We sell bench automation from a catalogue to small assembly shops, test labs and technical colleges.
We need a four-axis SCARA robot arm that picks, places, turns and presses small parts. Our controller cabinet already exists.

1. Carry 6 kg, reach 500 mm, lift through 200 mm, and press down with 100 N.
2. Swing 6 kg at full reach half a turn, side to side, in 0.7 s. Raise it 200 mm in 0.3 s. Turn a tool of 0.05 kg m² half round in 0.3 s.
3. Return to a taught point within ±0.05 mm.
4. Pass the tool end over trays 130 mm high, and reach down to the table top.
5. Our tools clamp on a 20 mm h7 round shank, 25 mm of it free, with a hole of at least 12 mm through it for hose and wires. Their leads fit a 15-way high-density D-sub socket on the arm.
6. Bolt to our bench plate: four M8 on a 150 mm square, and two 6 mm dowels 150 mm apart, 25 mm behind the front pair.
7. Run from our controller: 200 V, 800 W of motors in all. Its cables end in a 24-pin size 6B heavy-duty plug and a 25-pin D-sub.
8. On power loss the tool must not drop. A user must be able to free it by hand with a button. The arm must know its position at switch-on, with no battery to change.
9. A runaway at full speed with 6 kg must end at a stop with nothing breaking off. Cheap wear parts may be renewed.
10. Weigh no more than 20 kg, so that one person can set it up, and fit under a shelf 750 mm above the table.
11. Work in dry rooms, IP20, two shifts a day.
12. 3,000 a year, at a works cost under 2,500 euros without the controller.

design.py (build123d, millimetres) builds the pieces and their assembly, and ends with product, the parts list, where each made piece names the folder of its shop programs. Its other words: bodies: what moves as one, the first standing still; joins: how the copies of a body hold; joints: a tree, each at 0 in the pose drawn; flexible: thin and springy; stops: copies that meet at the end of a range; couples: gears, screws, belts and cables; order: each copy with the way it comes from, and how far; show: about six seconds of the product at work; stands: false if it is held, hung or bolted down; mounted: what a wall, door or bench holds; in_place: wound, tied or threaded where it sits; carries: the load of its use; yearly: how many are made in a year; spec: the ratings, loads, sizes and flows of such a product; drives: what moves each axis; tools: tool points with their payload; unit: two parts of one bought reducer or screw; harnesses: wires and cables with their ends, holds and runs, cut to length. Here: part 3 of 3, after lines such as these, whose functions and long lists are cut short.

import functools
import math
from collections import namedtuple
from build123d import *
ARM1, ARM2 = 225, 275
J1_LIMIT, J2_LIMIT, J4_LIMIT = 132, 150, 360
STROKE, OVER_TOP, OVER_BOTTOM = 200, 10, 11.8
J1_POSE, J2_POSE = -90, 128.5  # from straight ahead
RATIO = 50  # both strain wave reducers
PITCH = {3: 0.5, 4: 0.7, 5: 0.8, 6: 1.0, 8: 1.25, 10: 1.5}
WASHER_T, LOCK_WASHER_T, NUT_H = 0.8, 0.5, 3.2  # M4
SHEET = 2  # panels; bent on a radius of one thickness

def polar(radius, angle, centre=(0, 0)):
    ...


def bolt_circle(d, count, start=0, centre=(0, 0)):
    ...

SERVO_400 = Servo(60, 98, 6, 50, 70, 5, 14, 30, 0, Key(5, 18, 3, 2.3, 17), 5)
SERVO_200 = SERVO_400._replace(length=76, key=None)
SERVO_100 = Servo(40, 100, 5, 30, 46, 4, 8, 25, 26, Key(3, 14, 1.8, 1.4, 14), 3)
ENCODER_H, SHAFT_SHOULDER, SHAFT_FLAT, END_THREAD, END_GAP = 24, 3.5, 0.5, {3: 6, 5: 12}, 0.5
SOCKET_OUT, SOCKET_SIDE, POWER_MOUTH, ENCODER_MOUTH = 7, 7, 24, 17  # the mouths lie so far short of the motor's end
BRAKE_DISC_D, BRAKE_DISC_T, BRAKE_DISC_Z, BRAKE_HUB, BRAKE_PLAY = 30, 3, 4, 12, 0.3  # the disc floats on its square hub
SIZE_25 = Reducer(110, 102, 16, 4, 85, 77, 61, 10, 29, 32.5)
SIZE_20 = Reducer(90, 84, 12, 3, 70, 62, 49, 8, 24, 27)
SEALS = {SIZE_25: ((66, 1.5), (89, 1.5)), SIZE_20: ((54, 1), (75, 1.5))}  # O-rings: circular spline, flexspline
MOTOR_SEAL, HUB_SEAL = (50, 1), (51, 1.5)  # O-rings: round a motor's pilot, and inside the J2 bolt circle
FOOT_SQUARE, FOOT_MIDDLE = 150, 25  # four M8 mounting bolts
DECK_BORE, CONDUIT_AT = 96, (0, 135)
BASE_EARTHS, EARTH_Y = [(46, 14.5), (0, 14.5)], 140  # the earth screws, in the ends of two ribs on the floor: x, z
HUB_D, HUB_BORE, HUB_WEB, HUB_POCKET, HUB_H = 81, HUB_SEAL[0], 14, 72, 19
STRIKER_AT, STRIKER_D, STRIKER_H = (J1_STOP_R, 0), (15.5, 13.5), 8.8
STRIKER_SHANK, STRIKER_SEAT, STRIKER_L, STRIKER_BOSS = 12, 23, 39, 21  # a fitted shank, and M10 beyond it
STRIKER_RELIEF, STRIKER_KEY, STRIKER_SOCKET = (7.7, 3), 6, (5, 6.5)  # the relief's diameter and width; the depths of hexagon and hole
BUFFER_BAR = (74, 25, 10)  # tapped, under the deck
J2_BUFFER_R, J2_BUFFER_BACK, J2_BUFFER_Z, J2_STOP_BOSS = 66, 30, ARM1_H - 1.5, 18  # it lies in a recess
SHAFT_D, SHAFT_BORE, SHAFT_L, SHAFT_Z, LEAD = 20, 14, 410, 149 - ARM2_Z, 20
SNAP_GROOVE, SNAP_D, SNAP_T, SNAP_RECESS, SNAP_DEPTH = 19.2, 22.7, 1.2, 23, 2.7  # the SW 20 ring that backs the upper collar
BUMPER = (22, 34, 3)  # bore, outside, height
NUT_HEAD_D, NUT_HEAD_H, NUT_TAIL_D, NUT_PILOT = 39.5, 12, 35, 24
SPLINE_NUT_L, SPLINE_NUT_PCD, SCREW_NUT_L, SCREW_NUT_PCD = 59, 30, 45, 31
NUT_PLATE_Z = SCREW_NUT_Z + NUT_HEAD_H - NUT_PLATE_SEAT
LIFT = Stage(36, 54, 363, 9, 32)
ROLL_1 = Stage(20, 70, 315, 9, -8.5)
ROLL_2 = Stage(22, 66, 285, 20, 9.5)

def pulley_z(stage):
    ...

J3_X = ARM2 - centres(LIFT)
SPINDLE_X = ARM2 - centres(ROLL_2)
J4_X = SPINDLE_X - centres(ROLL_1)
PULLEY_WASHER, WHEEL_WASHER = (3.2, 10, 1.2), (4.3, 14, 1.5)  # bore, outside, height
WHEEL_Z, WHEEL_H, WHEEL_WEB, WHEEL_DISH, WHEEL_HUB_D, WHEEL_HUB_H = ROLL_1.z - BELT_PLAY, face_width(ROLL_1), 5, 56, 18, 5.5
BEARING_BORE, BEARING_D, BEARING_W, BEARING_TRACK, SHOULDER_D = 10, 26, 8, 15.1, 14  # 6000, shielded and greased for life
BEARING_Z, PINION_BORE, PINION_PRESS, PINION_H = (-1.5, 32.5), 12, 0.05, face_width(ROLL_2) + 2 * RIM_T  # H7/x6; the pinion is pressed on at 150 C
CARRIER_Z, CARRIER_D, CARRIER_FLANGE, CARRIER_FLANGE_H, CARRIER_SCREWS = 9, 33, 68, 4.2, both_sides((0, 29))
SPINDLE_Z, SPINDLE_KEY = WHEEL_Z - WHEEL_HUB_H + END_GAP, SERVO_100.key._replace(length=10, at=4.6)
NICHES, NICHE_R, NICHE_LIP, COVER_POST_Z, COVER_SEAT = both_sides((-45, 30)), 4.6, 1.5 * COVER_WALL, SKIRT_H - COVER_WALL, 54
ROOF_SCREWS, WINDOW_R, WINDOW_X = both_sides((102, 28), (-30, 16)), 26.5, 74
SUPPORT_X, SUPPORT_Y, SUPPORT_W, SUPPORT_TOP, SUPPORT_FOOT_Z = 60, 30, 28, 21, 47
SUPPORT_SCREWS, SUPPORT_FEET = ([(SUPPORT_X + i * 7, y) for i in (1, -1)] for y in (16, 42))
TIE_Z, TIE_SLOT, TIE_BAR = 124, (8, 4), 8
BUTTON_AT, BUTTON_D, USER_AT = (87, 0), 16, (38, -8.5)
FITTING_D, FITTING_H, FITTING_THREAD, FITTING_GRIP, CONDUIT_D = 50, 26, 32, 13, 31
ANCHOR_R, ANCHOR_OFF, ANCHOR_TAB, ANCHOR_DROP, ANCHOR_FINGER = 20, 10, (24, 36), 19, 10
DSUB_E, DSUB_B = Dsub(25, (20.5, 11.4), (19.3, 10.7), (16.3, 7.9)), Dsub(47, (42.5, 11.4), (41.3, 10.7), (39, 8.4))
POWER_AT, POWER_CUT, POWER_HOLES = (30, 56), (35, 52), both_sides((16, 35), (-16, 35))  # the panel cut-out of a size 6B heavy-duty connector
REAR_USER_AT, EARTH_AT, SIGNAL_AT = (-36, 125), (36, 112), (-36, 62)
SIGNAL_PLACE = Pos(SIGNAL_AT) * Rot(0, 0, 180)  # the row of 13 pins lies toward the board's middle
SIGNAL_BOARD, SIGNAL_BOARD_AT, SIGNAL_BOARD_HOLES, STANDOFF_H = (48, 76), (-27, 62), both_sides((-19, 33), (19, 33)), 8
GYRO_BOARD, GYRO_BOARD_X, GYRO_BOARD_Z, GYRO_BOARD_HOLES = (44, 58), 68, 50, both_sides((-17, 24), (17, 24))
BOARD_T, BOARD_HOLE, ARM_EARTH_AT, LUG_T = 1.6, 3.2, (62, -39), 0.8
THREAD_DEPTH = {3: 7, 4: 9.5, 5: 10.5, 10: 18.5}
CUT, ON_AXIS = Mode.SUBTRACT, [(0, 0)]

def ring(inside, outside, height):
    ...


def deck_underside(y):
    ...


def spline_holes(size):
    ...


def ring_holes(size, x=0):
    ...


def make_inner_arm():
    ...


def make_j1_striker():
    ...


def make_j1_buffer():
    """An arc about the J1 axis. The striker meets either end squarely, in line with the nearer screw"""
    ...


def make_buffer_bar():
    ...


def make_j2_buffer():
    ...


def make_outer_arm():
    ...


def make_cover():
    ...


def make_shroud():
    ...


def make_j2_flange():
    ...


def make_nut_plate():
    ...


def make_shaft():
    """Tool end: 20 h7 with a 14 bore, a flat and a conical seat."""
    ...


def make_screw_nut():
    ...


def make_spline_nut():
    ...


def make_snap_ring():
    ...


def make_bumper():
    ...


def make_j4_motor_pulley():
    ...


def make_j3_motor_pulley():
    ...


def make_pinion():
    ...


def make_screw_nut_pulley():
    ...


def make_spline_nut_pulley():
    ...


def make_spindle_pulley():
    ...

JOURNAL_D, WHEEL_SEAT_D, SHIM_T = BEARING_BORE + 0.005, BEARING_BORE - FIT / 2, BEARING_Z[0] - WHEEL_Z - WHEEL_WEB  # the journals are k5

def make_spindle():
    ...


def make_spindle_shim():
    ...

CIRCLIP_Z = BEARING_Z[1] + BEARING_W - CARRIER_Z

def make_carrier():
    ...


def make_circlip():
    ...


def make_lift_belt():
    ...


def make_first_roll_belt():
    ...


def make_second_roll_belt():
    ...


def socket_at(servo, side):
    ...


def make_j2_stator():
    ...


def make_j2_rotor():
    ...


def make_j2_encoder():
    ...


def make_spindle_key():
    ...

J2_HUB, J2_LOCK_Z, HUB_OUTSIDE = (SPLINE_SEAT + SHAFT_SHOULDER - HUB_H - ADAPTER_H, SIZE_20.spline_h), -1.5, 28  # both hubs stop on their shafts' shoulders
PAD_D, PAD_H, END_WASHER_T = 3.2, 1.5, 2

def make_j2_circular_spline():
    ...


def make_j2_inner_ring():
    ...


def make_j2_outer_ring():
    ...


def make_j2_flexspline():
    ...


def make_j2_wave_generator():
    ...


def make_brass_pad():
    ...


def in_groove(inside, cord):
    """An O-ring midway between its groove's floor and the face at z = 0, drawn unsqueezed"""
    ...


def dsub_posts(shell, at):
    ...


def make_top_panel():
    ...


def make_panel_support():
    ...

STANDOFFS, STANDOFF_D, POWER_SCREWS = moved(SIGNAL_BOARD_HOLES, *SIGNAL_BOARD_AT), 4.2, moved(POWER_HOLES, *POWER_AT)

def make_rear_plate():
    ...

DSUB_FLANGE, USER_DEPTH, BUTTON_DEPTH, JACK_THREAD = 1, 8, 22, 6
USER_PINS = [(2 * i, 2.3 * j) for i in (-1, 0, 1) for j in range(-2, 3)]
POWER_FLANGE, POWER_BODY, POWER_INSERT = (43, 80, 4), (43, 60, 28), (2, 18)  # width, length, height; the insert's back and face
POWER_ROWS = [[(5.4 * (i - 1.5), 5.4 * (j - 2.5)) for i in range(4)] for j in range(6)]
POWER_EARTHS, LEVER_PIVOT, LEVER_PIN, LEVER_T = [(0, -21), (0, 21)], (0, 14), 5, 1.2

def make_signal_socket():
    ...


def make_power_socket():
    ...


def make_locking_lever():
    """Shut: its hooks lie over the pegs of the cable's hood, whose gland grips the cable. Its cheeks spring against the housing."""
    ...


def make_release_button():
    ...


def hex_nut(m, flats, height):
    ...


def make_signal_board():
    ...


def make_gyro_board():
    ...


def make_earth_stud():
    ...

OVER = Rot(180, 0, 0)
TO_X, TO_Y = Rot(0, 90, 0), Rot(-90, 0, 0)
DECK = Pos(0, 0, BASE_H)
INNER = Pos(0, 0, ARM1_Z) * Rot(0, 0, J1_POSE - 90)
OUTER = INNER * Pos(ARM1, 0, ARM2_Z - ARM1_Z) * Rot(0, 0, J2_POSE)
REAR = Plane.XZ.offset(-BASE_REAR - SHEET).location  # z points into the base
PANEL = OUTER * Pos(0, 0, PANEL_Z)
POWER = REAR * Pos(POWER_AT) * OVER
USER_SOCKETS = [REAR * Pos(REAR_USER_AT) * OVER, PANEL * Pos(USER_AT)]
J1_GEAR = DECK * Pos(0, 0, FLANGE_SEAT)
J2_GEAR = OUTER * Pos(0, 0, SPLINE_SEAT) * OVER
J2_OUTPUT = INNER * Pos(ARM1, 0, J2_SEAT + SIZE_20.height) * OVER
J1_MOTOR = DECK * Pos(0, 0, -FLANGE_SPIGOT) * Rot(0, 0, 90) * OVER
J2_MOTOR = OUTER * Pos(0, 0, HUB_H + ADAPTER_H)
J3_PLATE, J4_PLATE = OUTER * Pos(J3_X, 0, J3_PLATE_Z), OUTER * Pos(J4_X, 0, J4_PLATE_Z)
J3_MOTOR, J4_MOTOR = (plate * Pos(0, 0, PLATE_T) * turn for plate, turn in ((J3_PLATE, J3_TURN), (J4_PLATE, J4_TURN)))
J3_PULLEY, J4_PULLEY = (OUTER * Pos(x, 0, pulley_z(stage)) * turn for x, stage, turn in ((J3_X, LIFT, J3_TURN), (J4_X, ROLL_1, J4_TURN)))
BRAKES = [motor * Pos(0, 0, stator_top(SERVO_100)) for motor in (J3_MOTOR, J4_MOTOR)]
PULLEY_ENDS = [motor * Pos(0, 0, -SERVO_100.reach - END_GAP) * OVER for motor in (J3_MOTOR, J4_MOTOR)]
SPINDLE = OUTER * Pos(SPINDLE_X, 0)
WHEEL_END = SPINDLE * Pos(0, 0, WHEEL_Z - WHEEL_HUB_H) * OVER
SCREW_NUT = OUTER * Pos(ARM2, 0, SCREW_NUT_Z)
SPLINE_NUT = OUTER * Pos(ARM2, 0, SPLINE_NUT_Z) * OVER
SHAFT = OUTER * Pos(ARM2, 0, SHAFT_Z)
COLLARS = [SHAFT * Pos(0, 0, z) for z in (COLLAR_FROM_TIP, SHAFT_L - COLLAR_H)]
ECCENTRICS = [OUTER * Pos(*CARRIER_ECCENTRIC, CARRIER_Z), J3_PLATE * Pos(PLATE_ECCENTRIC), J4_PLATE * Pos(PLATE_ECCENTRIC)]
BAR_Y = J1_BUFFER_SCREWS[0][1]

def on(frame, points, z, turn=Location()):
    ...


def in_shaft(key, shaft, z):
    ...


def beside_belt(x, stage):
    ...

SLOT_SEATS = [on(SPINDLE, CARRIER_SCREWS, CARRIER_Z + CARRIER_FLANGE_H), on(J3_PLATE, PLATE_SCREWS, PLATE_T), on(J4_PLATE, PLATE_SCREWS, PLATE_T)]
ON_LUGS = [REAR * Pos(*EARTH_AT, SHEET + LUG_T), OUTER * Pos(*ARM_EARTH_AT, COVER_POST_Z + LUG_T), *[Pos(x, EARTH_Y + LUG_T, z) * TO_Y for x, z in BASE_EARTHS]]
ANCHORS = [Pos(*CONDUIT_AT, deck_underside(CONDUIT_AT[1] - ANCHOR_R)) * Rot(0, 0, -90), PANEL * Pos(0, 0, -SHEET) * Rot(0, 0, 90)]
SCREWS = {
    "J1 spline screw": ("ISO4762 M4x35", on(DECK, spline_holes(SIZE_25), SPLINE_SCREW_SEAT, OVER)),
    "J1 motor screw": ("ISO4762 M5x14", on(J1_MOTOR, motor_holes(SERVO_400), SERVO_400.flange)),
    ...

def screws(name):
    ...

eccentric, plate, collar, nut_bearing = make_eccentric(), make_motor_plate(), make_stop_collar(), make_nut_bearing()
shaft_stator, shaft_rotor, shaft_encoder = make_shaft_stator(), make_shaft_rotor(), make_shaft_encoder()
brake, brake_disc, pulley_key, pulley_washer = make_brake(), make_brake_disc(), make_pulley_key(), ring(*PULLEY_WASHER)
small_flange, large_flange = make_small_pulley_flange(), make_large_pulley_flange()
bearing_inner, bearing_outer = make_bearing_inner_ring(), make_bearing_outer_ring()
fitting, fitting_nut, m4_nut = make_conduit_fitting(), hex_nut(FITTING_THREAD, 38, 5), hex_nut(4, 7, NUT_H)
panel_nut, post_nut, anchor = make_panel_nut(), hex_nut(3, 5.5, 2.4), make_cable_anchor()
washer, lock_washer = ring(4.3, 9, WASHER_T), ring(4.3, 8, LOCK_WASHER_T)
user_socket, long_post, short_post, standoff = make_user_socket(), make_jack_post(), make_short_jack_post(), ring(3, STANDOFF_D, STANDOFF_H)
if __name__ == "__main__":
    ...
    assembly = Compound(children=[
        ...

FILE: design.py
        J1_GEAR * Pos(0, 0, SIZE_25.height) * OVER * in_groove(*SEALS[SIZE_25][1]),  # J1 arm seal-1
        DECK * make_j1_buffer(),  # J1 buffer-1
        Pos(0, BAR_Y, deck_underside(BAR_Y - BUFFER_BAR[1] / 2)) * make_buffer_bar(),  # Buffer bar-1
        INNER * Pos(ARM1, 0, J2_BUFFER_Z) * make_j2_buffer(),  # J2 buffer-1
        INNER * make_inner_arm(),  # Inner arm-1
        INNER * Pos(STRIKER_AT) * make_j1_striker(),  # J1 striker-1
        J2_GEAR * make_j2_circular_spline(),  # J2 circular spline-1
        J2_GEAR * make_j2_inner_ring(),  # J2 inner ring-1
        J2_OUTPUT * make_j2_outer_ring(),  # J2 outer ring-1
        J2_OUTPUT * make_j2_flexspline(),  # J2 flexspline-1
        J2_GEAR * make_j2_wave_generator(),  # J2 wave generator-1
        J2_GEAR * Pos(0, -SERVO_200.shaft / 2 - PAD_H, J2_LOCK_Z) * TO_Y * make_brass_pad(),  # Brass pad-1
        J2_GEAR * in_groove(*SEALS[SIZE_20][0]),  # J2 spline seal-1
        J2_GEAR * Pos(0, 0, SIZE_20.height) * OVER * in_groove(*SEALS[SIZE_20][1]),  # J2 arm seal-1
        OUTER * make_outer_arm(),  # Outer arm-1
        OUTER * Pos(0, 0, HUB_H) * make_j2_flange(),  # J2 flange-1
        OUTER * Pos(0, 0, HUB_WEB) * in_groove(*HUB_SEAL),  # Hub seal-1
        J2_MOTOR * make_j2_stator(),  # J2 stator-1
        J2_MOTOR * make_j2_rotor(),  # J2 rotor-1
        J2_MOTOR * make_j2_encoder(),  # J2 encoder-1
        *[place * plate for place in (J3_PLATE, J4_PLATE)],  # Motor plate
        *[place * eccentric for place in ECCENTRICS],  # Eccentric
        *[place * shaft_stator for place in (J3_MOTOR, J4_MOTOR)],  # Shaft stator
        *[place * shaft_rotor for place in (J3_MOTOR, J4_MOTOR)],  # Shaft rotor
        *[place * shaft_encoder for place in (J3_MOTOR, J4_MOTOR)],  # Shaft encoder
        *[place * brake for place in BRAKES],  # Brake
        *[place * Pos(0, 0, BRAKE_DISC_Z) * brake_disc for place in BRAKES],  # Brake disc
        *[place * in_shaft(SERVO_100.key, SERVO_100.shaft, -SERVO_100.key.at) * pulley_key for place in (J3_MOTOR, J4_MOTOR)],  # Pulley key
        *[place * pulley_washer for place in PULLEY_ENDS],  # Pulley washer
        J3_PULLEY * make_j3_motor_pulley(),  # J3 motor pulley-1
        *[place * large_flange for place in beside_belt(J3_X, LIFT)],  # Large pulley flange
        OUTER * Pos(J3_X, 0, LIFT.z) * make_lift_belt(),  # Lift belt-1
        J4_PULLEY * make_j4_motor_pulley(),  # J4 motor pulley-1
        *[place * small_flange for place in beside_belt(J4_X, ROLL_1)],  # Small pulley flange
        OUTER * Pos(J4_X, 0, ROLL_1.z) * make_first_roll_belt(),  # First roll belt-1
        SPINDLE * Pos(0, 0, WHEEL_Z) * make_spindle_pulley(),  # Spindle pulley-1
        SPINDLE * Pos(0, 0, WHEEL_Z + WHEEL_WEB) * make_spindle_shim(),  # Spindle shim-1
        SPINDLE * Pos(0, 0, SPINDLE_Z) * make_spindle(),  # Spindle-1
        SPINDLE * in_shaft(SPINDLE_KEY, BEARING_BORE, SPINDLE_Z + SPINDLE_KEY.at) * make_spindle_key(),  # Spindle key-1
        WHEEL_END * ring(*WHEEL_WASHER),  # Spindle washer-1
        SPINDLE * Pos(0, 0, pulley_z(ROLL_2)) * make_pinion(),  # Pinion-1
        *[place * small_flange for place in beside_belt(SPINDLE_X, ROLL_2)],  # Small pulley flange
        SPINDLE * Pos(0, 0, CARRIER_Z) * make_carrier(),  # Carrier-1
        *[SPINDLE * Pos(0, 0, z) * bearing_inner for z in BEARING_Z],  # Bearing inner ring
        *[SPINDLE * Pos(0, 0, z) * bearing_outer for z in BEARING_Z],  # Bearing outer ring
        SPINDLE * Pos(0, 0, CARRIER_Z + CIRCLIP_Z) * make_circlip(),  # Circlip-1
        SPINDLE * Pos(0, 0, ROLL_2.z) * make_second_roll_belt(),  # Second roll belt-1
        SPLINE_NUT * make_spline_nut(),  # Spline nut-1
        SPLINE_NUT * OVER * make_spline_nut_pulley(),  # Spline nut pulley-1
        SCREW_NUT * make_screw_nut(),  # Screw nut-1
        SCREW_NUT * OVER * make_screw_nut_pulley(),  # Screw nut pulley-1
        *[place * Pos(0, 0, NUT_HEAD_H) * nut_bearing for place in (SPLINE_NUT, SCREW_NUT)],  # Nut bearing
        OUTER * Pos(ARM2, 0, NUT_PLATE_Z) * make_nut_plate(),  # Nut plate-1
        SHAFT * make_shaft(),  # Shaft-1
        *[place * collar for place in COLLARS],  # Stop collar
        SHAFT * Pos(0, 0, SHAFT_L - SNAP_DEPTH) * make_snap_ring(),  # Snap ring-1
        SCREW_NUT * Pos(0, 0, SCREW_NUT_L) * make_bumper(),  # Bumper-1
        OUTER * make_shroud(),  # Shroud-1
        OUTER * make_cover(),  # Cover-1
        OUTER * Pos(GYRO_BOARD_X, 0, GYRO_BOARD_Z) * Rot(0, 0, 180) * make_gyro_board(),  # Gyro board-1
        PANEL * make_top_panel(),  # Top panel-1
        PANEL * Pos(SUPPORT_X, 0) * make_panel_support(),  # Panel support-1
        PANEL * Pos(BUTTON_AT) * make_release_button(),  # Release button-1
        PANEL * Pos(*BUTTON_AT, -SHEET) * OVER * hex_nut(BUTTON_D, 19, 3),  # Button nut-1
        *[place * fitting for place in (DECK * Pos(CONDUIT_AT), PANEL * Rot(0, 0, 36))],  # Conduit fitting
        *[place * anchor for place in ANCHORS],  # Cable anchor
        *[place * Pos(0, 0, -SHEET) * OVER * fitting_nut for place in ANCHORS],  # Fitting nut
        REAR * make_rear_plate(),  # Rear plate-1
        POWER * make_power_socket(),  # Power socket-1
        POWER * make_locking_lever(),  # Locking lever-1
        REAR * SIGNAL_PLACE * Pos(0, 0, SHEET) * make_signal_socket(),  # Signal socket-1
        REAR * Pos(*SIGNAL_BOARD_AT, STANDOFF_H) * make_signal_board(),  # Signal board-1
        *[place * standoff for place in on(REAR, STANDOFFS, 0)],  # Standoff
        *[place * user_socket for place in USER_SOCKETS],  # User socket
        *[place * short_post for place in on(REAR, dsub_posts(DSUB_B, SIGNAL_AT), 0, OVER)],  # Short jack post
        *[place * long_post for place in on(REAR, dsub_posts(DSUB_E, REAR_USER_AT), -DSUB_FLANGE, OVER)],  # Jack post
        *[place * long_post for place in on(PANEL, dsub_posts(DSUB_E, USER_AT), DSUB_FLANGE)],  # Jack post
        REAR * Pos(EARTH_AT) * make_earth_stud(),  # Earth stud-1
        *[place * lock_washer for place in ON_LUGS],  # Lock washer
        ON_LUGS[0] * Pos(0, 0, LOCK_WASHER_T) * m4_nut,  # Earth nut-1
        *[place * washer for seats in SLOT_SEATS for place in seats],  # Washer
        *[place * panel_nut for place in on(PANEL, ROOF_SCREWS, -SHEET, OVER) + on(PANEL, SUPPORT_SCREWS, -2 * SHEET, OVER)],  # Panel nut
        *[place * panel_nut for place in on(REAR, POWER_SCREWS, SHEET)],  # Panel nut

        *[place * post_nut for socket in USER_SOCKETS for place in on(socket, dsub_posts(DSUB_E, (0, 0)), -SHEET, OVER)],  # Post nut
        *screws("J1 spline screw"),  # J1 spline screw
        *screws("J1 motor screw"),  # J1 motor screw
        *screws("J1 end screw"),  # J1 end screw
        *screws("J1 flange screw"),  # J1 flange screw
        *screws("J1 arm screw"),  # J1 arm screw
        *screws("J1 buffer screw"),  # J1 buffer screw
        *screws("J2 buffer screw"),  # J2 buffer screw
        *screws("J2 arm screw"),  # J2 arm screw
        *screws("J2 spline screw"),  # J2 spline screw
        *screws("J2 motor screw"),  # J2 motor screw
        *screws("J2 flange screw"),  # J2 flange screw
        *screws("J2 set screw"),  # J2 set screw
        *screws("Spline nut screw"),  # Spline nut screw
        *screws("Screw nut screw"),  # Screw nut screw
        *screws("Roll pulley screw"),  # Roll pulley screw
        *screws("Lift pulley screw"),  # Lift pulley screw
        *screws("Nut plate screw"),  # Nut plate screw
        *screws("Carrier screw"),  # Carrier screw
        *screws("J3 motor screw"),  # J3 motor screw
        *screws("J4 motor screw"),  # J4 motor screw
        *screws("J3 plate screw"),  # J3 plate screw
        *screws("J4 plate screw"),  # J4 plate screw
        *screws("Eccentric screw"),  # Eccentric screw
        *screws("Pulley screw"),  # Pulley screw
        *screws("Spindle screw"),  # Spindle screw
        *screws("Collar screw"),  # Collar screw
        *screws("Shroud screw"),  # Shroud screw
        *screws("Gyro board screw"),  # Gyro board screw
        *screws("Signal board screw"),  # Signal board screw
        *screws("Leg screw"),  # Leg screw
        *screws("Panel screw"),  # Panel screw
        *screws("Earth screw"),  # Earth screw
        *screws("Base earth screw"),  # Base earth screw
        *screws("Cover screw"),  # Cover screw
        *screws("Roof screw"),  # Roof screw
        *screws("Rear plate screw"),  # Rear plate screw
        *screws("Power socket screw"),  # Power socket screw
    ])


# ---------------------------------------------------------------- Product
def point(frame, x, y, z):
    return [round(v, 3) for v in (frame * Pos(x, y, z)).position]


def way(frame, x, y, z):
    return [round(v, 6) for v in ((frame * Pos(x, y, z)).position - frame.position).normalized()]


def copies(name, *numbers):
    return [f"{name}-{n}" for n in numbers or range(1, len(SCREWS[name][1]) + 1)]


def made(name, material, finish, **more):
    return {name: {"folder": name.lower().replace(" ", "_"), "material": material, "finish": finish, **more}}


def bought(name, finish, grams, material="steel", threads=None):
    return {"bought": name, "finish": finish, "material": material, "grams": grams, **({"threads": threads} if threads else {})}


def threads(m, z0, z1, at=ON_AXIS, pitch=None, male=False):
    return [{"male": male, "d": m, "pitch": pitch or PITCH[m], "from": [x, y, z0], "to": [x, y, z1]} for x, y in at]


def servo_pieces(prefix, name, size, grams):
    end_thread = threads(size.end_screw, -size.reach, END_THREAD[size.end_screw] - size.reach) if size.key else None
    return {f"{prefix} stator": bought(name, "black paint", grams[0]),
            f"{prefix} rotor": bought(name, "steel", grams[1], threads=end_thread),
            f"{prefix} encoder": bought(name, "dark grey plastic", grams[2], "PBT-GF30")}


def key_piece(key, grams):
    return bought(f"parallel key DIN 6885 B {key.side}x{key.side}x{key.length}", "steel", grams)


def ring_piece(what, sizes, finish, grams, material="steel"):
    return bought(f"{what} " + " x ".join(f"{size:g}" for size in sizes), finish, grams, material)


def seal_piece(inside, cord):
    return {"bought": f"ORING {inside}x{cord}", "material": "rubber NBR"}


def reducer_pieces(joint, name, size, grams):
    return {f"{joint} circular spline": bought(name, "blackened steel", grams[0]),
            f"{joint} inner ring": bought(name, "blackened steel", grams[1], threads=threads(size.screw, size.spline_h, size.ring_top - 1, spline_holes(size))),
            f"{joint} outer ring": bought(name, DARK_STEEL, grams[2], threads=threads(size.screw, size.ring_top, size.spline_h + 1, ring_holes(size))),
            f"{joint} flexspline": bought(name, "steel", grams[3]),
            f"{joint} wave generator": bought(name, "steel", grams[4], threads=SET_SCREW_THREADS if size is SIZE_20 else None),
            f"{joint} spline seal": seal_piece(*SEALS[size][0]),
            f"{joint} arm seal": seal_piece(*SEALS[size][1])}


def belt_piece(stage):
    return bought(f"toothed belt {stage.length}-3GT-{stage.width}, glass cord", "black rubber", round(stage.length * stage.width / 400), "rubber CR")


def hinge(name, carrier, body, at, **more):
    return {"name": name, "type": "hinge", "on": carrier, "moves": body, "at": at, "axis": ABOVE, **more}


def put(what, side, travel):
    return {"put": [what] if isinstance(what, str) else what, "from": side, "travel": travel}


def drive(name, *numbers):
    """The step that drives these screws home along their own axis."""
    standard, places = SCREWS[name]
    return put(copies(name, *numbers), way(places[numbers[0] - 1 if numbers else 0], 0, 0, 1), SCREW_WAY)


def group(name, first, *steps):
    return {"group": name, "steps": [{"put": [first] if isinstance(first, str) else first}, *steps]}


def servo(prefix, n=1):
    return [f"{prefix} {part}-{n}" for part in ("stator", "rotor", "encoder")]


def belt_motor(axis, n):
    """The steps that put a braked motor and its pulley on their plate."""
    return [put([*servo("Shaft", n), f"Brake-{n}", f"Brake disc-{n}"], ABOVE, 60), drive(f"{axis} motor screw"), put(f"Pulley key-{n}", way(BRAKES[n - 1], 1, 0, 0), 45),
            put(f"@{axis} pulley", BELOW, 30), put(f"Pulley washer-{n}", BELOW, 20), drive("Pulley screw", n)]


def adjuster(n):
    return [put(f"Eccentric-{n}", ABOVE, 110), drive("Eccentric screw", n)]


ABOVE, BELOW, BEHIND, AHEAD, SCREW_WAY = [0, 0, 1], [0, 0, -1], [0, 1, 0], [0, -1, 0], 45
WHITE, DARK_STEEL, CASTING, BAR = "#d9dadb paint", "#4a4b4d paint", "aluminium A380", "aluminium 6061-T6"
SHEET_STEEL, TURNING_STEEL, CARBON_STEEL = "steel DC01", "free-cutting steel 11SMnPb30", "steel C45"
BALL_SCREW = "ball screw spline 2020, hollow, with two rotary nuts in flanged bearings"
POWER_CONNECTOR = "heavy-duty connector size 6B: bulkhead housing with locking lever, keyed insert of 24 crimp pins + leading PE, 250 V 10 A"
ENCODER = "battery-less multi-turn absolute encoder"
BRAKED_SERVO = f"AC servo motor 200 V 100 W, 0.32 N m, 40 mm flange, keyed and tapped shaft, spring-applied brake 24 V 0.48 N m, {ENCODER}"
ROTOR_PARTS = ("Shaft rotor", "Brake disc", "Pulley key", "Pulley washer", "Pulley screw")
SET_SCREW_THREADS = [{"male": False, "d": 4, "pitch": PITCH[4], "from": [*polar(HUB_OUTSIDE / 2, a), J2_LOCK_Z], "to": [*polar(SERVO_200.shaft / 2, a), J2_LOCK_Z]} for a in (0, -90)]
SHOULDER, ELBOW, WRIST = point(INNER, 0, 0, 0), point(OUTER, 0, 0, 0), point(OUTER, ARM2, 0, 0)

# ---- Wiring
# The mains breaker, the fused supplies, the drives with their overload trips and both stop channels are in the controller, whose cables end at the rear plate.
#   200 V three-phase from four servo drives, by the lever-locked power socket, a row of pins to each motor: J1 2.6 A, J2 1.6 A, J3 and J4 1.1 A each (peaks three times that)
#   5 V 0.4 A by the signal socket and the signal board's fuse: four encoders, each with an RS-485 pair to its drive; they keep their turns without a cell
#   24 V 0.6 A by the signal socket: the gyro board, and from there the J3 and J4 brakes, freed by the controller's brake relay or the button;
#   its return has a pin of its own, and meets the encoders' 0 V only in the controller
#   earth: from the power socket's leading contacts to the base's own screw and to the rear plate's stud, from the base's second screw to the outer arm,
#   and to each motor by a pin beside its phases
#   screens: each drain wire has a pin of its own, and reaches the frame by a board's screws or a user socket's shell
#   user lines: 15 cores in a screened, sheathed cable, plugged to short leads on the rear plate's socket and the top panel's
def encoder_nets(axis):
    return ["+5V", "GND", f"E{axis}_A", f"E{axis}_B", "FRAME"]


def gyro_nets(minus):
    return ["+24V", minus, "BRAKE", "GYRO_A", "GYRO_B", "FRAME"]


ARM_NETS = [*encoder_nets(2), *encoder_nets(3), *encoder_nets(4), *gyro_nets("PGND")]
USER_NETS = [*[f"USER{pin}" for pin in range(1, len(USER_PINS) + 1)], "FRAME"]
CORE_COLOURS = ["red", "black", "blue", "white", "yellow", "brown", "grey", "pink", "violet", "orange", "green", "white-red", "white-blue", "white-black", "white-brown"]
BRAKE_AMPS = 0.27
Motor = namedtuple("Motor", "copy frame servo amps wire")
MOTORS = {1: Motor("J1 {}-1", J1_MOTOR, SERVO_400, 2.6, "AWG18"), 2: Motor("J2 {}-1", J2_MOTOR, SERVO_200, 1.6, "AWG22"),
          3: Motor("Shaft {}-1", J3_MOTOR, SERVO_100, 1.1, "AWG22"), 4: Motor("Shaft {}-2", J4_MOTOR, SERVO_100, 1.1, "AWG22")}
CONDUIT_L, CONDUIT_SET, ARCH_Z, BUNDLE_R = 740, 45, 480, 4
CONDUIT_ENDS = [point(frame, 0, 0, FITTING_H - FITTING_GRIP // 2) for frame in (DECK * Pos(CONDUIT_AT), PANEL)]
SPAN = Vector(ELBOW[:2]) - Vector(CONDUIT_AT)


def conduit_way():
    """Up from the base, led inward against its spring, and over in a half circle."""
    foot, radius = Vector(CONDUIT_AT), SPAN.length / 2
    leg = [(CONDUIT_SET * math.sin(k * math.pi / 5), CONDUIT_ENDS[0][2] + k / 5 * (ARCH_Z - CONDUIT_ENDS[0][2])) for k in range(1, 5)]
    arch = [polar(radius, angle, (radius, ARCH_Z)) for angle in range(180, -1, -30)]
    return [list(foot + SPAN.normalized() * along + Vector(0, 0, z)) for along, z in leg + arch]


def servo_end(axis, part, plug, side, mouth):
    motor = MOTORS[axis]
    return {"on": motor.copy.format(part), "by": plug, "at": point(motor.frame, *socket_at(motor.servo, side), motor.servo.length - mouth),
            "out": way(motor.frame, 0, 0, 1), "row": way(motor.frame, 0, 1, 0), "keyed": "numbered sleeve and lead length"}


def motor_end(axis):
    return servo_end(axis, "stator", "Mini-Fit 2x2", -1, POWER_MOUTH)


def encoder_end(axis):
    return servo_end(axis, "encoder", "Micro-Fit 2x3", 1, ENCODER_MOUTH)


def power_end(pins):
    frame = REAR * Pos(*POWER_AT, -POWER_INSERT[0])
    return {"on": "Power socket-1", "by": "ferrule", "at": point(frame, 0, (pins[0][1] + pins[-1][1]) / 2, 0), "out": AHEAD,
            "pins": {str(pin): point(frame, x, y, 0) for pin, (x, y) in enumerate(pins, 1)}}


def base_earth(n, out):
    x, z = BASE_EARTHS[n - 1]
    return {"on": f"Base earth screw-{n}", "by": "ring M4", "at": [x, EARTH_Y, z], "out": out, "row": BEHIND}


def motor_wires(axis, start, first_pin=1, plug=None):
    """To the motor, or pin for pin to an inline plug."""
    motor = MOTORS[axis]
    leads = [(f"U{axis}", "red", motor.amps), (f"V{axis}", "white", motor.amps), (f"W{axis}", "black", motor.amps), ("PE", "green-yellow", 0)]
    return [[net, f"{start}.{first_pin + k}", f"{plug}.{first_pin + k}" if plug else f"m{axis}.{k + 1}", f"{motor.wire} flex 600 V {colour}", amps]
            for k, (net, colour, amps) in enumerate(leads)]


def signal_cable(start, end, nets, first_pin=1):
    """The last net is the screen's drain wire."""
    colours = [*CORE_COLOURS[:len(nets) - 1], "bare"]
    amps = {"+5V": 0.1, "+24V": 0.6, "GND": 0.1, "PGND>GND": 0.6, "BRAKE": 2 * BRAKE_AMPS, "FRAME": 0, **dict.fromkeys(USER_NETS[:-1], 1)}
    return {"kind": f"{len(nets) - 1}x0.14 screened robot cable", "from": start, "to": end,
            "cores": [[net, str(first_pin + k), str(k + 1), colours[k], amps.get(net, 0.02)] for k, net in enumerate(nets)]}


def in_arm(x, y, z):
    return point(OUTER, x, y, z)


# Body, housing and place; x points into the cable unit.
INLINE_PLUGS = {"user1": ("base", "DF11 2x8", Pos(-26, 92, 100) * Rot(0, 0, 58)),
                "user2": ("outer arm", "DF11 2x8", OUTER * Pos(64, -25, 108) * Rot(0, 0, 160)),
                "p2": ("base", "Mini-Fit 2x2", Pos(36, 92, 96) * Rot(0, 0, 128) * Rot(0, -25, 0)),
                "p34": ("base", "Mini-Fit 2x4", Pos(12, 88, 94) * Rot(0, 0, 104) * Rot(0, -25, 0))}
EARTH_WIRE = "AWG18 flex 600 V green-yellow"


def inline_plug(name, side, mates):
    body, housing, frame = INLINE_PLUGS[name]
    return {"body": body, "by": housing, "at": point(frame, 0, 0, 0), "out": way(frame, side, 0, 0), "row": way(frame, 0, 0, 1), "mates": mates}


def power_lead(name, plug, axes, length, *through):
    """From the power socket to the cable unit, whose plugs must pass the conduit's fitting."""
    return {"name": name, "ends": {"socket": power_end([pin for axis in axes for pin in POWER_ROWS[axis]]), "plug": inline_plug(plug, -1, f"Cable unit.{plug}")},
            "runs": [["socket", length, *through, "plug"]],
            "wires": [wire for k, axis in enumerate(axes) for wire in motor_wires(axis, "socket", 4 * k + 1, "plug")]}


def user_lead(name, n, length, through, **more):
    """Soldered to its socket on the bench; its plug passes the socket's cut-out."""
    frame, cups = USER_SOCKETS[n - 1], [*USER_PINS, (0, DSUB_E.body[0] / 2 - 1)]
    socket = {"on": f"User socket-{n}", "by": "solder", "at": point(frame, 0, 0, -USER_DEPTH), "out": way(frame, 0, 0, -1),
              "pins": {str(pin): point(frame, x, y, -USER_DEPTH) for pin, (x, y) in enumerate(cups, 1)}}
    return {"name": name, "ends": {"socket": socket, "plug": inline_plug(f"user{n}", -1, f"Cable unit.user{n}")}, "runs": [["socket", length, *through, "plug"]],
            "wires": [[net, f"socket.{pin}", f"plug.{pin}", "AWG26 flex grey", int(net != "FRAME")] for pin, net in enumerate(USER_NETS, 1)], **more}


def brake_lead(axis, n, corner, ref, length, *through):
    frame = BRAKES[n - 1]
    return {"name": f"{axis} brake", "after": "J3 plate screw-3",
            "ends": {"coil": {"on": f"Brake-{n}", "by": "lead", "at": point(frame, *corner, 18), "out": way(frame, *corner, 0), "row": ABOVE, "pitch": 1.6},
                     "board": {"board": "Gyro board-1", "ref": ref, "keyed": "lead length; both sockets are one circuit"}},
            "runs": [{"via": ["coil", length, *through, "board"], "cover": "twisted"}],
            "wires": [["COIL", "coil.1", "board.1", "AWG24 flex yellow", BRAKE_AMPS], ["GND", "coil.2", "board.2", "AWG24 flex black", BRAKE_AMPS]]}


HARNESSES = [
    {"name": "Cable unit", "after": "Panel screw-2",
     "ends": {"p2": inline_plug("p2", 1, "Elbow power lead.plug"),
              "p34": inline_plug("p34", 1, "Shaft power lead.plug"),
              "signal": {"board": "Signal board-1", "ref": "J2"},
              "gyro": {"board": "Gyro board-1", "ref": "J1"},
              "user1": inline_plug("user1", 1, "Rear user lead.plug"),
              "user2": inline_plug("user2", 1, "Top user lead.plug"),
              "earth_base": base_earth(2, ABOVE),
              "earth_arm": {"on": "Earth screw-1", "by": "ring M4", "at": in_arm(*ARM_EARTH_AT, COVER_POST_Z), "out": way(OUTER, -5, 1, 0), "row": ABOVE},
              **{f"m{axis}": motor_end(axis) for axis in (2, 3, 4)},
              **{f"e{axis}": encoder_end(axis) for axis in (2, 3, 4)}},
     "holds": {"root": {"tie": "Cable anchor-1", "at": point(ANCHORS[0], 0, 0, -ANCHOR_DROP), "along": ABOVE, "after": "Cover-1"},
               "foot": {"by": "Conduit fitting-1", "at": CONDUIT_ENDS[0], "along": list(Vector(ABOVE) + SPAN.normalized() / 10), "after": "Cover-1"},
               "head": {"by": "Conduit fitting-2", "at": CONDUIT_ENDS[1], "along": BELOW},
               "fork": {"tie": "Cable anchor-2", "at": point(ANCHORS[1], 0, 0, -ANCHOR_DROP), "along": BELOW},
               "tie": {"tie": "Panel support-1", "at": in_arm(SUPPORT_X, SUPPORT_Y - BUNDLE_R, TIE_Z), "along": way(OUTER, 5, 0, 1)}},
     "runs": [["p2", 70, "root"], ["p34", 65, "root"], ["signal", 96, [-9, 114, 98], "root"], ["user1", 71, "root"],
              ["earth_base", 128, [8, 146, 70], "root"], {"via": ["root", 44.5, "foot"], "cover": "spiral"},
              {"via": ["foot", CONDUIT_L, *conduit_way(), "head"], "cover": "conduit 23"},
              {"via": ["head", 40.5, "fork"], "cover": "spiral"},
              ["fork", 89, "user2"], ["fork", 80, "m2"], ["fork", 75, "e2"],
              ["fork", 125, in_arm(36, 16, 112), "gyro"], ["fork", 135, in_arm(20, -34, 105), "earth_arm"],
              ["fork", 85, in_arm(26, 13, 122), "tie"], ["tie", 130, in_arm(120, 26, 138), in_arm(156, 36, 147), "m3"], ["tie", 120, in_arm(130, 24, 158), "e3"],
              ["fork", 120, in_arm(40, 4, 126), in_arm(76, 7, 136), "m4"], ["fork", 150, in_arm(24, -2, 120), in_arm(68, -6, 146), "e4"]],
     "wires": [*motor_wires(2, "p2"), *motor_wires(3, "p34"), *motor_wires(4, "p34", 5),
               ["PE", "earth_base.1", "earth_arm.1", EARTH_WIRE]],
     "cables": [*[signal_cable("signal", f"e{axis}", encoder_nets(axis), 5 * axis - 9) for axis in (2, 3, 4)],
                signal_cable("signal", "gyro", gyro_nets("PGND>GND"), 16), signal_cable("user1", "user2", USER_NETS)]},
    power_lead("Elbow power lead", "p2", [2], 135, [42, 100, 56], [50, 68, 72]),
    power_lead("Shaft power lead", "p34", [3, 4], 135, [24, 100, 56], [19, 62, 70]),
    {"name": "Base earth", "after": "Base earth screw-1",
     "ends": {"base": base_earth(1, [-1, 0, 1]), "socket": power_end(POWER_EARTHS[:1])},
     "runs": [["base", 110, [14, 124, 26], [28, 112, 28], "socket"]],
     "wires": [["PE", "socket.1", "base.1", EARTH_WIRE]]},
    {"name": "Plate earth",
     "ends": {"socket": power_end(POWER_EARTHS[1:]),
              "stud": {"on": "Earth stud-1", "by": "ring M4", "at": point(REAR, *EARTH_AT, SHEET), "out": [-1, 0, 0], "row": AHEAD}},
     "runs": [["socket", 62, [14, 146, 96], "stud"]],
     "wires": [["PE", "socket.1", "stud.1", EARTH_WIRE]]},
    user_lead("Rear user lead", 1, 110, [[-48, 92, 122]]),
    user_lead("Top user lead", 2, 95, [in_arm(80, -28, 132)], after="Panel screw-2"),
    {"name": "J1 motor", "after": "Panel screw-2",
     "ends": {"p1": power_end(POWER_ROWS[1]), "m1": motor_end(1)},
     "runs": [["p1", 178, [16, 70, 28], "m1"]],
     "wires": motor_wires(1, "p1")},
    {"name": "J1 encoder", "after": "Panel screw-2",
     "ends": {"signal": {"board": "Signal board-1", "ref": "J3"}, "e1": encoder_end(1)},
     "runs": [["signal", 160, [-14, 70, 26], "e1"]],
     "cables": [signal_cable("signal", "e1", encoder_nets(1))]},
    brake_lead("J3", 1, (13, 13), "J2", 110, in_arm(125, 29, 108), in_arm(90, 26, 90)),
    brake_lead("J4", 2, (13, -13), "J4", 45),
    {"name": "Release button", "after": "Panel screw-2",
     "ends": {"button": {"on": "Release button-1", "by": "lead", "at": point(PANEL, *BUTTON_AT, -BUTTON_DEPTH), "out": BELOW, "row": way(OUTER, 0, 1, 0), "pitch": 5},
              "board": {"board": "Gyro board-1", "ref": "J3"}},
     "runs": [{"via": ["button", 105, in_arm(68, 2, 120), "board"], "cover": "twisted"}],
     "wires": [["+24V", "button.1", "board.1", "AWG24 flex red", 2 * BRAKE_AMPS], ["RELEASE", "button.2", "board.2", "AWG24 flex blue", 2 * BRAKE_AMPS]]},
]

product = {
    "name": "Four-axis SCARA robot, 6 kg, 500 mm",
    "yearly": 3000,
    "pieces": {
        **made("Base", CASTING, WHITE),
        **made("J1 flange", CARBON_STEEL, "chrome"),
        **made("Inner arm", CASTING, WHITE, threads=threads(10, STRIKER_SEAT, STRIKER_SEAT + THREAD_DEPTH[10], [STRIKER_AT])),
        **made("J1 striker", "alloy steel 42CrMo4", "zinc steel", threads=threads(10, STRIKER_L, STRIKER_SEAT - END_GAP + STRIKER_RELIEF[1], male=True)),
        **made("J1 buffer", "TPU", "dark grey plastic"),
        **made("J2 buffer", "TPU", "dark grey plastic"),
        **made("Buffer bar", "mild steel S235", "zinc steel"),
        **made("Outer arm", CASTING, "#77787a paint"),
        **made("J2 flange", CARBON_STEEL, "nickel"),
        **made("Nut plate", CARBON_STEEL, "nickel"),
        **made("Motor plate", SHEET_STEEL, "zinc steel"),
        **made("Eccentric", "sintered steel", "blackened steel"),
        **made("J3 motor pulley", BAR, "aluminium", set=True),
        **made("J4 motor pulley", BAR, "aluminium", set=True),
        **made("Screw nut pulley", BAR, "aluminium"),
        **made("Spline nut pulley", BAR, "aluminium"),
        **made("Spindle pulley", BAR, "aluminium"),
        **made("Small pulley flange", BAR, "aluminium"),
        **made("Large pulley flange", BAR, "aluminium"),
        **made("Pinion", BAR, "aluminium", set=True),
        **made("Spindle", CARBON_STEEL, "blackened steel"),
        **made("Carrier", BAR, "aluminium"),
        **made("Brass pad", "brass C360", "brass"),
        **made("Stop collar", TURNING_STEEL, "chrome"),
        **made("Cover", "ABS", "#ececee plastic"),
        **made("Shroud", "ABS", "#14289b plastic"),
        **made("Top panel", SHEET_STEEL, "zinc steel"),
        **made("Panel support", SHEET_STEEL, "zinc steel"),
        **made("Cable anchor", SHEET_STEEL, "zinc steel"),
        **made("Rear plate", SHEET_STEEL, "zinc steel"),
        **made("Gyro board", "FR4", "green"),
        **made("Signal board", "FR4", "green"),
        **servo_pieces("J1", f"AC servo motor 200 V 400 W, 1.27 N m, 60 mm flange, sealed shaft, {ENCODER}", SERVO_400, (920, 290, 90)),
        **servo_pieces("J2", f"AC servo motor 200 V 200 W, 0.64 N m, 60 mm flange, sealed shaft, {ENCODER}", SERVO_200, (610, 200, 90)),
        **servo_pieces("Shaft", BRAKED_SERVO, SERVO_100, (340, 110, 50)),
        "Brake": bought(BRAKED_SERVO, "black paint", 190),
        "Brake disc": bought(BRAKED_SERVO, "brown plastic", 10),
        **reducer_pieces("J1", "strain wave reducer size 25, 50:1, hat type, sealed crossed roller bearing", SIZE_25, (190, 370, 420, 130, 200)),
        **reducer_pieces("J2", "strain wave reducer size 20, 50:1, hat type, sealed crossed roller bearing", SIZE_20, (115, 235, 260, 80, 120)),
        "Motor seal": seal_piece(*MOTOR_SEAL),
        "Hub seal": seal_piece(*HUB_SEAL),
        "Key": key_piece(SERVO_400.key, 4),
        "Pulley key": key_piece(SERVO_100.key, 1),
        "Spindle key": key_piece(SPINDLE_KEY, 0.6),
        "Pulley washer": ring_piece("shaft end washer", PULLEY_WASHER, "zinc steel", 0.7),
        "Spindle washer": ring_piece("shaft end washer", WHEEL_WASHER, "zinc steel", 1.6),
        "End washer": bought("washer DIN 440 M5", "zinc steel", 4),
        "Bumper": ring_piece("rubber washer, 90 Shore A,", BUMPER, "black rubber", 2, "rubber NBR"),
        "Snap ring": {**bought("snap ring for shafts SW 20", "blackened steel", 1, "spring steel"), "flexible": True},
        "Shaft": bought(BALL_SCREW, "steel", 455),
        "Screw nut": bought(BALL_SCREW, "steel", 250, threads=threads(4, 0, 8, bolt_circle(SCREW_NUT_PCD, 4, 45))),
        "Spline nut": bought(BALL_SCREW, "steel", 190, threads=threads(4, 0, 8, bolt_circle(SPLINE_NUT_PCD, 4, 45))),
        "Nut bearing": bought(BALL_SCREW, "steel", 140),
        "Lift belt": belt_piece(LIFT),
        "First roll belt": belt_piece(ROLL_1),
        "Second roll belt": belt_piece(ROLL_2),
        "Bearing inner ring": {"bought": "BEARING 6000"},
        "Bearing outer ring": {"bought": "BEARING 6000"},
        "Circlip": {**bought("circlip DIN 472 26x1.2", "blackened steel", 1.6, "spring steel"), "flexible": True},
        "Spindle shim": bought(f"inner ring shim 10 x 14 x {SHIM_T:g}", "steel", 1.5),
        "Conduit fitting": bought("straight swivel conduit fitting M32 x 1.5", "black plastic", 35, "PA6", threads(FITTING_THREAD, 0, -FITTING_GRIP, pitch=1.5, male=True)),
        "Fitting nut": bought("locknut M32 x 1.5", "black plastic", 4, "PA6", threads(FITTING_THREAD, 0, 5, pitch=1.5)),
        "Release button": bought("push button 16 mm, momentary, 24 V 1 A, with leads", "black plastic", 12, "PA6", threads(BUTTON_D, 0, -10, pitch=1, male=True)),
        "Button nut": bought("panel nut M16 x 1", "nickel", 2, "brass", threads(BUTTON_D, 0, 3, pitch=1)),
        "Power socket": bought(POWER_CONNECTOR, "grey paint", 125, CASTING),
        "Locking lever": bought(POWER_CONNECTOR, "zinc steel", 25),
        "Signal socket": bought("D-sub 25 connector, straight, for a board", "nickel", 14, threads=threads(3, 0, STANDOFF_H - SHEET, dsub_posts(DSUB_B, (0, 0)))),
        "User socket": bought("D-sub 15 high-density socket, solder cups", "black plastic", 8),
        "Jack post": bought("D-sub jack post M3, 6 high", "nickel", 1, "brass", threads(3, 0, -JACK_THREAD, male=True)),
        "Short jack post": bought("D-sub jack post M3, 4 high", "nickel", 0.8, "brass", threads(3, 0, -JACK_THREAD, male=True)),
        "Standoff": {"bought": f"STANDOFF M3x{STANDOFF_H}"},
        "Earth stud": {"bought": "STUD M4x10"},
        "Earth nut": {"bought": "ISO4032 M4"},
        "Post nut": {"bought": "ISO4032 M3"},
        "Panel nut": {"bought": "CLINCH M4"},
        "Washer": {"bought": "ISO7089 M4"},
        "Lock washer": bought("serrated lock washer DIN 6798 A4.3", "zinc steel", 0.1),
        **{name: {"bought": standard} for name, (standard, _) in SCREWS.items()},
        **{name: {"bought": SCREWS[name][0], "finish": "zinc steel"} for name in ("Roof screw", "Cover screw", "Collar screw", "Panel screw", "Rear plate screw")},
    },
    "bodies": {
        "base": ["Base-1"],
        "J1 rotor": ["J1 rotor-1", "Key-1", "J1 wave generator-1", "End washer-1", "J1 end screw-1"],
        "inner arm": ["Inner arm-1", "J1 outer ring-1", "J1 flexspline-1", "J1 arm seal-1", "J2 outer ring-1", "J2 flexspline-1", "J2 arm seal-1",
                      "J1 striker-1", "J2 buffer-1", "J2 buffer screw-1", *copies("J1 arm screw"), *copies("J2 arm screw")],
        "outer arm": [
            *[f"{name}-1" for name in ("Outer arm", "J2 circular spline", "J2 inner ring", "J2 spline seal", "J2 flange", "J2 stator", "J2 encoder", "Lift belt",
                                       "First roll belt", "Second roll belt", "Carrier", "Circlip", "Nut plate", "Shroud", "Cover",
                                       "Gyro board", "Top panel", "Panel support", "Release button", "Button nut")],
            *[copy for name in ("Motor plate", "Shaft stator", "Shaft encoder", "Brake", "Bearing outer ring", "Nut bearing") for copy in copies(name, 1, 2)],
            *[copy for name in ("J2 spline", "J2 motor", "J2 flange", "Spline nut", "Screw nut", "Nut plate", "Carrier", "J3 motor", "J4 motor", "J3 plate", "J4 plate",
                                "Eccentric", "Shroud", "Gyro board", "Leg", "Panel", "Earth", "Cover", "Roof") for copy in copies(f"{name} screw")],
            "Conduit fitting-2", "Fitting nut-2", "Cable anchor-2", "User socket-2", "Motor seal-2", "Hub seal-1", "Lock washer-2", *copies("Jack post", 3, 4),
            *copies("Post nut", 3, 4), *copies("Panel nut", *range(1, 7)), *copies("Washer", *range(1, 9)), *copies("Eccentric", 1, 2, 3)],
        "J2 rotor": ["J2 rotor-1", "J2 wave generator-1", "Brass pad-1", *copies("J2 set screw")],
        "J3 rotor": ["J3 motor pulley-1", *copies("Large pulley flange", 1, 2), *[f"{name}-1" for name in ROTOR_PARTS]],
        "J4 rotor": ["J4 motor pulley-1", *copies("Small pulley flange", 1, 2), *[f"{name}-2" for name in ROTOR_PARTS]],
        "spindle": ["Spindle-1", "Pinion-1", *[f"Spindle {name}-1" for name in ("pulley", "shim", "key", "washer", "screw")],
                    *copies("Small pulley flange", 3, 4), *copies("Bearing inner ring", 1, 2)],
        "screw nut": ["Screw nut-1", "Screw nut pulley-1", "Bumper-1", *copies("Lift pulley screw")],
        "spline nut": ["Spline nut-1", "Spline nut pulley-1", *copies("Roll pulley screw")],
        "shaft": ["Shaft-1", "Snap ring-1", *copies("Stop collar", 1, 2), *copies("Collar screw")],
    },
    # The screws and nuts of reducers, motors, pulleys, collars and stops also take removable threadlocker
    "joins": [
        *[["J3 motor pulley-1", flange, "stake"] for flange in copies("Large pulley flange", 1, 2)],
        *[["J4 motor pulley-1", flange, "stake"] for flange in copies("Small pulley flange", 1, 2)],
        *[["Pinion-1", flange, "stake"] for flange in copies("Small pulley flange", 3, 4)],
        ["Pinion-1", "Spindle-1", "press"],
        *[[f"{joint} buffer-1", head, "press"] for joint in ("J1", "J2") for head in copies(f"{joint} buffer screw")],
        ["Bumper-1", "Screw nut-1", "glue"],
        *[[inner, "Spindle-1", "press"] for inner in copies("Bearing inner ring", 1, 2)],
        *[[stop, "Shaft-1", "clamp"] for stop in copies("Stop collar", 1, 2)],
        *[[insert, "Rear plate-1", "press"] for insert in (*copies("Standoff", 1, 2, 3, 4), *copies("Panel nut", 7, 8, 9, 10), "Earth stud-1")],
        *[[insert, "Top panel-1", "press"] for insert in copies("Panel nut", 1, 2, 3, 4)],
        *[[insert, "Panel support-1", "press"] for insert in copies("Panel nut", 5, 6)],
        ["Signal socket-1", "Signal board-1", "solder"],
    ],
    "joints": [
        # The buffers are met just past the ends of J1 and J2. With both far to one side the arm folds back onto its base and conduit:
        # the controller keeps the shaft out of a strip 240 wide that runs back from the J1 axis.
        hinge("J1", "base", "inner arm", SHOULDER, range=[-J1_LIMIT - J1_POSE, J1_LIMIT - J1_POSE]),
        hinge("J2", "inner arm", "outer arm", ELBOW, range=[-J2_LIMIT - J2_POSE, J2_LIMIT - J2_POSE]),
        hinge("J4", "outer arm", "spline nut", WRIST, range=[-J4_LIMIT, J4_LIMIT]),
        {"name": "J3", "type": "slide", "on": "spline nut", "moves": "shaft", "at": WRIST, "axis": ABOVE, "range": [-STROKE - OVER_BOTTOM, OVER_TOP]},  # stop to stop
        hinge("J1 motor", "base", "J1 rotor", SHOULDER),
        hinge("J2 motor", "outer arm", "J2 rotor", ELBOW),
        hinge("J3 nut", "outer arm", "screw nut", point(SCREW_NUT, 0, 0, 0)),
        hinge("J3 motor", "outer arm", "J3 rotor", point(J3_MOTOR, 0, 0, 0)),
        hinge("J4 spindle", "outer arm", "spindle", point(SPINDLE, 0, 0, 0)),
        hinge("J4 motor", "outer arm", "J4 rotor", point(J4_MOTOR, 0, 0, 0)),
    ],
    "stops": [{"joint": "J3", "at": OVER_TOP, "between": ["Stop collar-1", "Spline nut-1"]},
              {"joint": "J3", "at": -STROKE - OVER_BOTTOM, "between": ["Stop collar-2", "Bumper-1"]}],
    "couples": [
        {"follows": "J1 motor", "drive": "J1", "ratio": -RATIO, "between": ["J1 wave generator-1", "J1 flexspline-1"], "unit": True},
        {"follows": "J2 motor", "drive": "J2", "ratio": RATIO, "between": ["J2 wave generator-1", "J2 flexspline-1"], "unit": True},
        {"follows": "J3 nut", "drive": "J3", "ratio": -360 / LEAD, "between": ["Screw nut-1", "Shaft-1"], "unit": True},
        {"follows": "J3 motor", "drive": "J3 nut", "between": ["J3 motor pulley-1", "Screw nut pulley-1"], "belt": "Lift belt-1"},
        {"follows": "J4 spindle", "drive": "J4", "between": ["Pinion-1", "Spline nut pulley-1"], "belt": "Second roll belt-1"},
        {"follows": "J4 motor", "drive": "J4 spindle", "between": ["J4 motor pulley-1", "Spindle pulley-1"], "belt": "First roll belt-1"},
    ],
    # J1: the reducer's ratings. J2: 0.64 N m x 50 x 0.75, and the reducer's peak. J4: 0.32 N m x 10.5 x 0.93.
    # J3: 0.32 N m x 1.5 on a 20 mm lead x 0.87; its brake holds 226 N against 65 N of shaft and payload.
    # Through the lead that puts 0.72 N m on J4, whose brake holds 5 N m.
    "drives": [
        {"joint": "J1", "by": ["J1 stator-1", "J1 rotor-1"], "rated": 39, "peak": 98, "speed": 420, "brake": False},
        {"joint": "J2", "by": ["J2 stator-1", "J2 rotor-1"], "rated": 24, "peak": 56, "speed": 600, "brake": False},
        {"joint": "J3", "by": ["Shaft stator-1", "Shaft rotor-1"], "rated": 130, "peak": 390, "speed": 1100, "brake": True, "with": "J4"},
        {"joint": "J4", "by": ["Shaft stator-2", "Shaft rotor-2"], "rated": 3.1, "peak": 9.4, "speed": 2000, "brake": True},
    ],
    "tools": [{"on": "Shaft-1", "at": point(SHAFT, 0, 0, 0), "payload_kg": 6}],
    "harnesses": HARNESSES,
    # "threaded" belts are endless, and are looped over their pulleys while slack
    "order": [
        {"put": ["Base-1"]},
        # The oval cam enters the flexspline at its toothed end.
        group("J1 reducer", ["J1 circular spline-1", "J1 inner ring-1", "J1 outer ring-1", "J1 flexspline-1"], put("J1 wave generator-1", BELOW, 40)),
        group("J1 servo", servo("J1"), put("Key-1", way(J1_MOTOR, 1, 0, 0), 50)),
        group("J1 unit", "J1 flange-1",
              put("J1 spline seal-1", ABOVE, 20), put("@J1 reducer", ABOVE, 40), drive("J1 spline screw"),
              put("Motor seal-1", BELOW, 20), put("@J1 servo", BELOW, 60), drive("J1 motor screw"),
              put("End washer-1", ABOVE, 40), drive("J1 end screw")),
        put("@J1 unit", ABOVE, 130), drive("J1 flange screw"),
        drive("J1 buffer screw"), {"put": ["Buffer bar-1"], "path": [[0, 0, -12], [0, 100, 0]]}, put("J1 buffer-1", ABOVE, 60),
        group("base anchor", "Cable anchor-1", put("Fitting nut-1", way(ANCHORS[0], 1, 0, 0), 50)),
        put("Conduit fitting-1", ABOVE, 60), {"put": ["@base anchor"], "path": [[0, 0, -20], [0, 70, 0]]},
        put("J1 arm seal-1", ABOVE, 20),
        group("inner arm", "Inner arm-1", put("J1 striker-1", BELOW, SCREW_WAY), drive("J2 buffer screw"), put("J2 buffer-1", ABOVE, 30),
              put("J2 arm seal-1", ABOVE, 30),
              put(["J2 circular spline-1", "J2 inner ring-1", "J2 outer ring-1", "J2 flexspline-1"], ABOVE, 40), drive("J2 arm screw")),
        put("@inner arm", ABOVE, 60), drive("J1 arm screw"),
        put("J2 spline seal-1", ABOVE, 20),
        group("pinion", "Pinion-1", put("Small pulley flange-3", BELOW, 10), put("Small pulley flange-4", ABOVE, 10)),
        # The bearings are pressed on by their inner rings, and then slide into the carrier.
        group("spindle", "Spindle-1", put("@pinion", ABOVE, 40),
              put(["Bearing outer ring-1", "Bearing inner ring-1"], BELOW, 30), put(["Bearing outer ring-2", "Bearing inner ring-2"], ABOVE, 30)),
        group("carrier", "Carrier-1", put("@spindle", ABOVE, 70), put("Circlip-1", ABOVE, 20)),
        group("J4 pulley", "J4 motor pulley-1", put("Small pulley flange-1", BELOW, 10), put("Small pulley flange-2", ABOVE, 20)),
        group("J4 unit", "Motor plate-2", *belt_motor("J4", 2)),

        group("outer arm", "Outer arm-1",
              put("Gyro board-1", ABOVE, 60), drive("Gyro board screw"),
              put(["Spline nut-1", "Nut bearing-1"], ABOVE, 110), drive("Spline nut screw"),
              put("@carrier", ABOVE, 80), put(copies("Washer", 1, 2), ABOVE, 60), drive("Carrier screw"), *adjuster(1),
              {"put": ["Second roll belt-1"], "in_place": "threaded"},
              put("Spline nut pulley-1", ABOVE, 60), drive("Roll pulley screw"),
              put("@J4 unit", ABOVE, 80), put(copies("Washer", 6, 7, 8), ABOVE, 110), drive("J4 plate screw"), *adjuster(3),
              {"put": ["First roll belt-1"], "in_place": "threaded"},
              *[put(f"Spindle {name}-1", BELOW, 50) for name in ("shim", "key", "pulley", "washer")], drive("Spindle screw"),
              put("Shroud-1", BELOW, 60), drive("Shroud screw")),
        put("@outer arm", ABOVE, 80), drive("J2 spline screw"),
        group("J2 unit", "J2 flange-1", put("Motor seal-2", ABOVE, 20), put(servo("J2"), ABOVE, 50), drive("J2 motor screw"), put("Hub seal-1", BELOW, 40),
              put("J2 wave generator-1", BELOW, 40), put("Brass pad-1", way(J2_GEAR, 0, -1, 0), 50), drive("J2 set screw", 1), drive("J2 set screw", 2)),
        # The arm is swung slowly as these screws are tightened, so that the cam centres itself within the pilots' play.
        put("@J2 unit", ABOVE, 110), drive("J2 flange screw"),
        group("J3 pulley", "J3 motor pulley-1", put("Large pulley flange-1", BELOW, 20), put("Large pulley flange-2", ABOVE, 20)),
        group("J3 unit", "Motor plate-1", *belt_motor("J3", 1), {"put": ["Lift belt-1"], "in_place": "threaded"}),
        put("@J3 unit", ABOVE, 120), put(copies("Washer", 3, 4, 5), ABOVE, 110), drive("J3 plate screw"), *adjuster(2),
        group("ball screw", ["Shaft-1", "Screw nut-1", "Nut bearing-2"], put("Nut plate-1", BELOW, 170), drive("Screw nut screw"),
              put("Screw nut pulley-1", BELOW, 160), drive("Lift pulley screw"), put("Bumper-1", ABOVE, 240)),
        # The plate's spigot centres it; its screws are tightened last, with the shaft through both nuts.
        put("@ball screw", ABOVE, 260), drive("Nut plate screw"),
        put("Stop collar-1", BELOW, 50), drive("Collar screw", 1),
        group("panel support", "Panel support-1", put(copies("Panel nut", 5, 6), BELOW, 150)),
        put("@panel support", ABOVE, 160), drive("Leg screw", 1, 2),
        group("arm anchor", "Cable anchor-2", put("Fitting nut-2", way(ANCHORS[1], 1, 0, 0), 50)),
        group("top panel", "Top panel-1", put(copies("Panel nut", 1, 2, 3, 4), BELOW, 150),
              put("Conduit fitting-2", ABOVE, 30), put("@arm anchor", BELOW, 160),
              put("Release button-1", ABOVE, 60), put("Button nut-1", BELOW, 160),
              put("User socket-2", ABOVE, 40), put(copies("Jack post", 3, 4), ABOVE, 40), put(copies("Post nut", 3, 4), BELOW, 150)),
        put("@top panel", ABOVE, 160), drive("Leg screw", 3, 4), drive("Panel screw"), put("Lock washer-2", ABOVE, 60), drive("Earth screw"),
        # The cover slides on over the conduit's free end, which then goes into the base.
        put("Cover-1", ABOVE, 330), drive("Cover screw"), drive("Roof screw"),
        put("Stop collar-2", ABOVE, 30), put("Snap ring-1", ABOVE, 20), drive("Collar screw", 2),
        put(copies("Lock washer", 3, 4), BEHIND, 30), drive("Base earth screw"),
        group("signal board", "Signal board-1", put("Signal socket-1", BEHIND, 20)),
        group("rear plate", "Rear plate-1", put([*copies("Standoff", 1, 2, 3, 4), "Earth stud-1"], BEHIND, 20), put(copies("Panel nut", 7, 8, 9, 10), AHEAD, 20),
              put("Lock washer-1", AHEAD, 20), put("Earth nut-1", AHEAD, 20),  # these go on over the lug as the plate is wired
              put("@signal board", AHEAD, 30), drive("Signal board screw"),
              put(["Power socket-1", "Locking lever-1"], BEHIND, 40), drive("Power socket screw"),
              put("User socket-1", BEHIND, 40), put([*copies("Short jack post", 1, 2), *copies("Jack post", 1, 2)], BEHIND, 30),
              put(copies("Post nut", 1, 2), AHEAD, 20)),
        put("@rear plate", BEHIND, 45), drive("Rear plate screw"),
    ],
    "show": [
        {"move": {"J1": 15, "J2": -75, "J4": 60}, "seconds": 0.9},
        {"move": {"J3": -135}, "seconds": 0.6},
        {"move": {"J3": 0}, "seconds": 0.6},
        {"move": {"J1": 165, "J2": -185, "J4": -300}, "seconds": 1.5},
        {"move": {"J3": -135}, "seconds": 0.6},
        {"move": {"J3": 0}, "seconds": 0.6},
        {"move": {"J1": 0, "J2": 0, "J4": 0}, "seconds": 1.4},
    ],
    "stands": False,
    "mounted": ["Base-1"],
    "carries": [{"on": ["Shaft-1"], "newtons": 60}, {"on": ["Shaft-1"], "newtons": 100, "way": ABOVE}],
    "spec": {"grams": 17000, "volts": 200, "watts": 800, "ip": 20, "mates": [["Base-1", f"holes {FOOT_SQUARE}"]]},
}
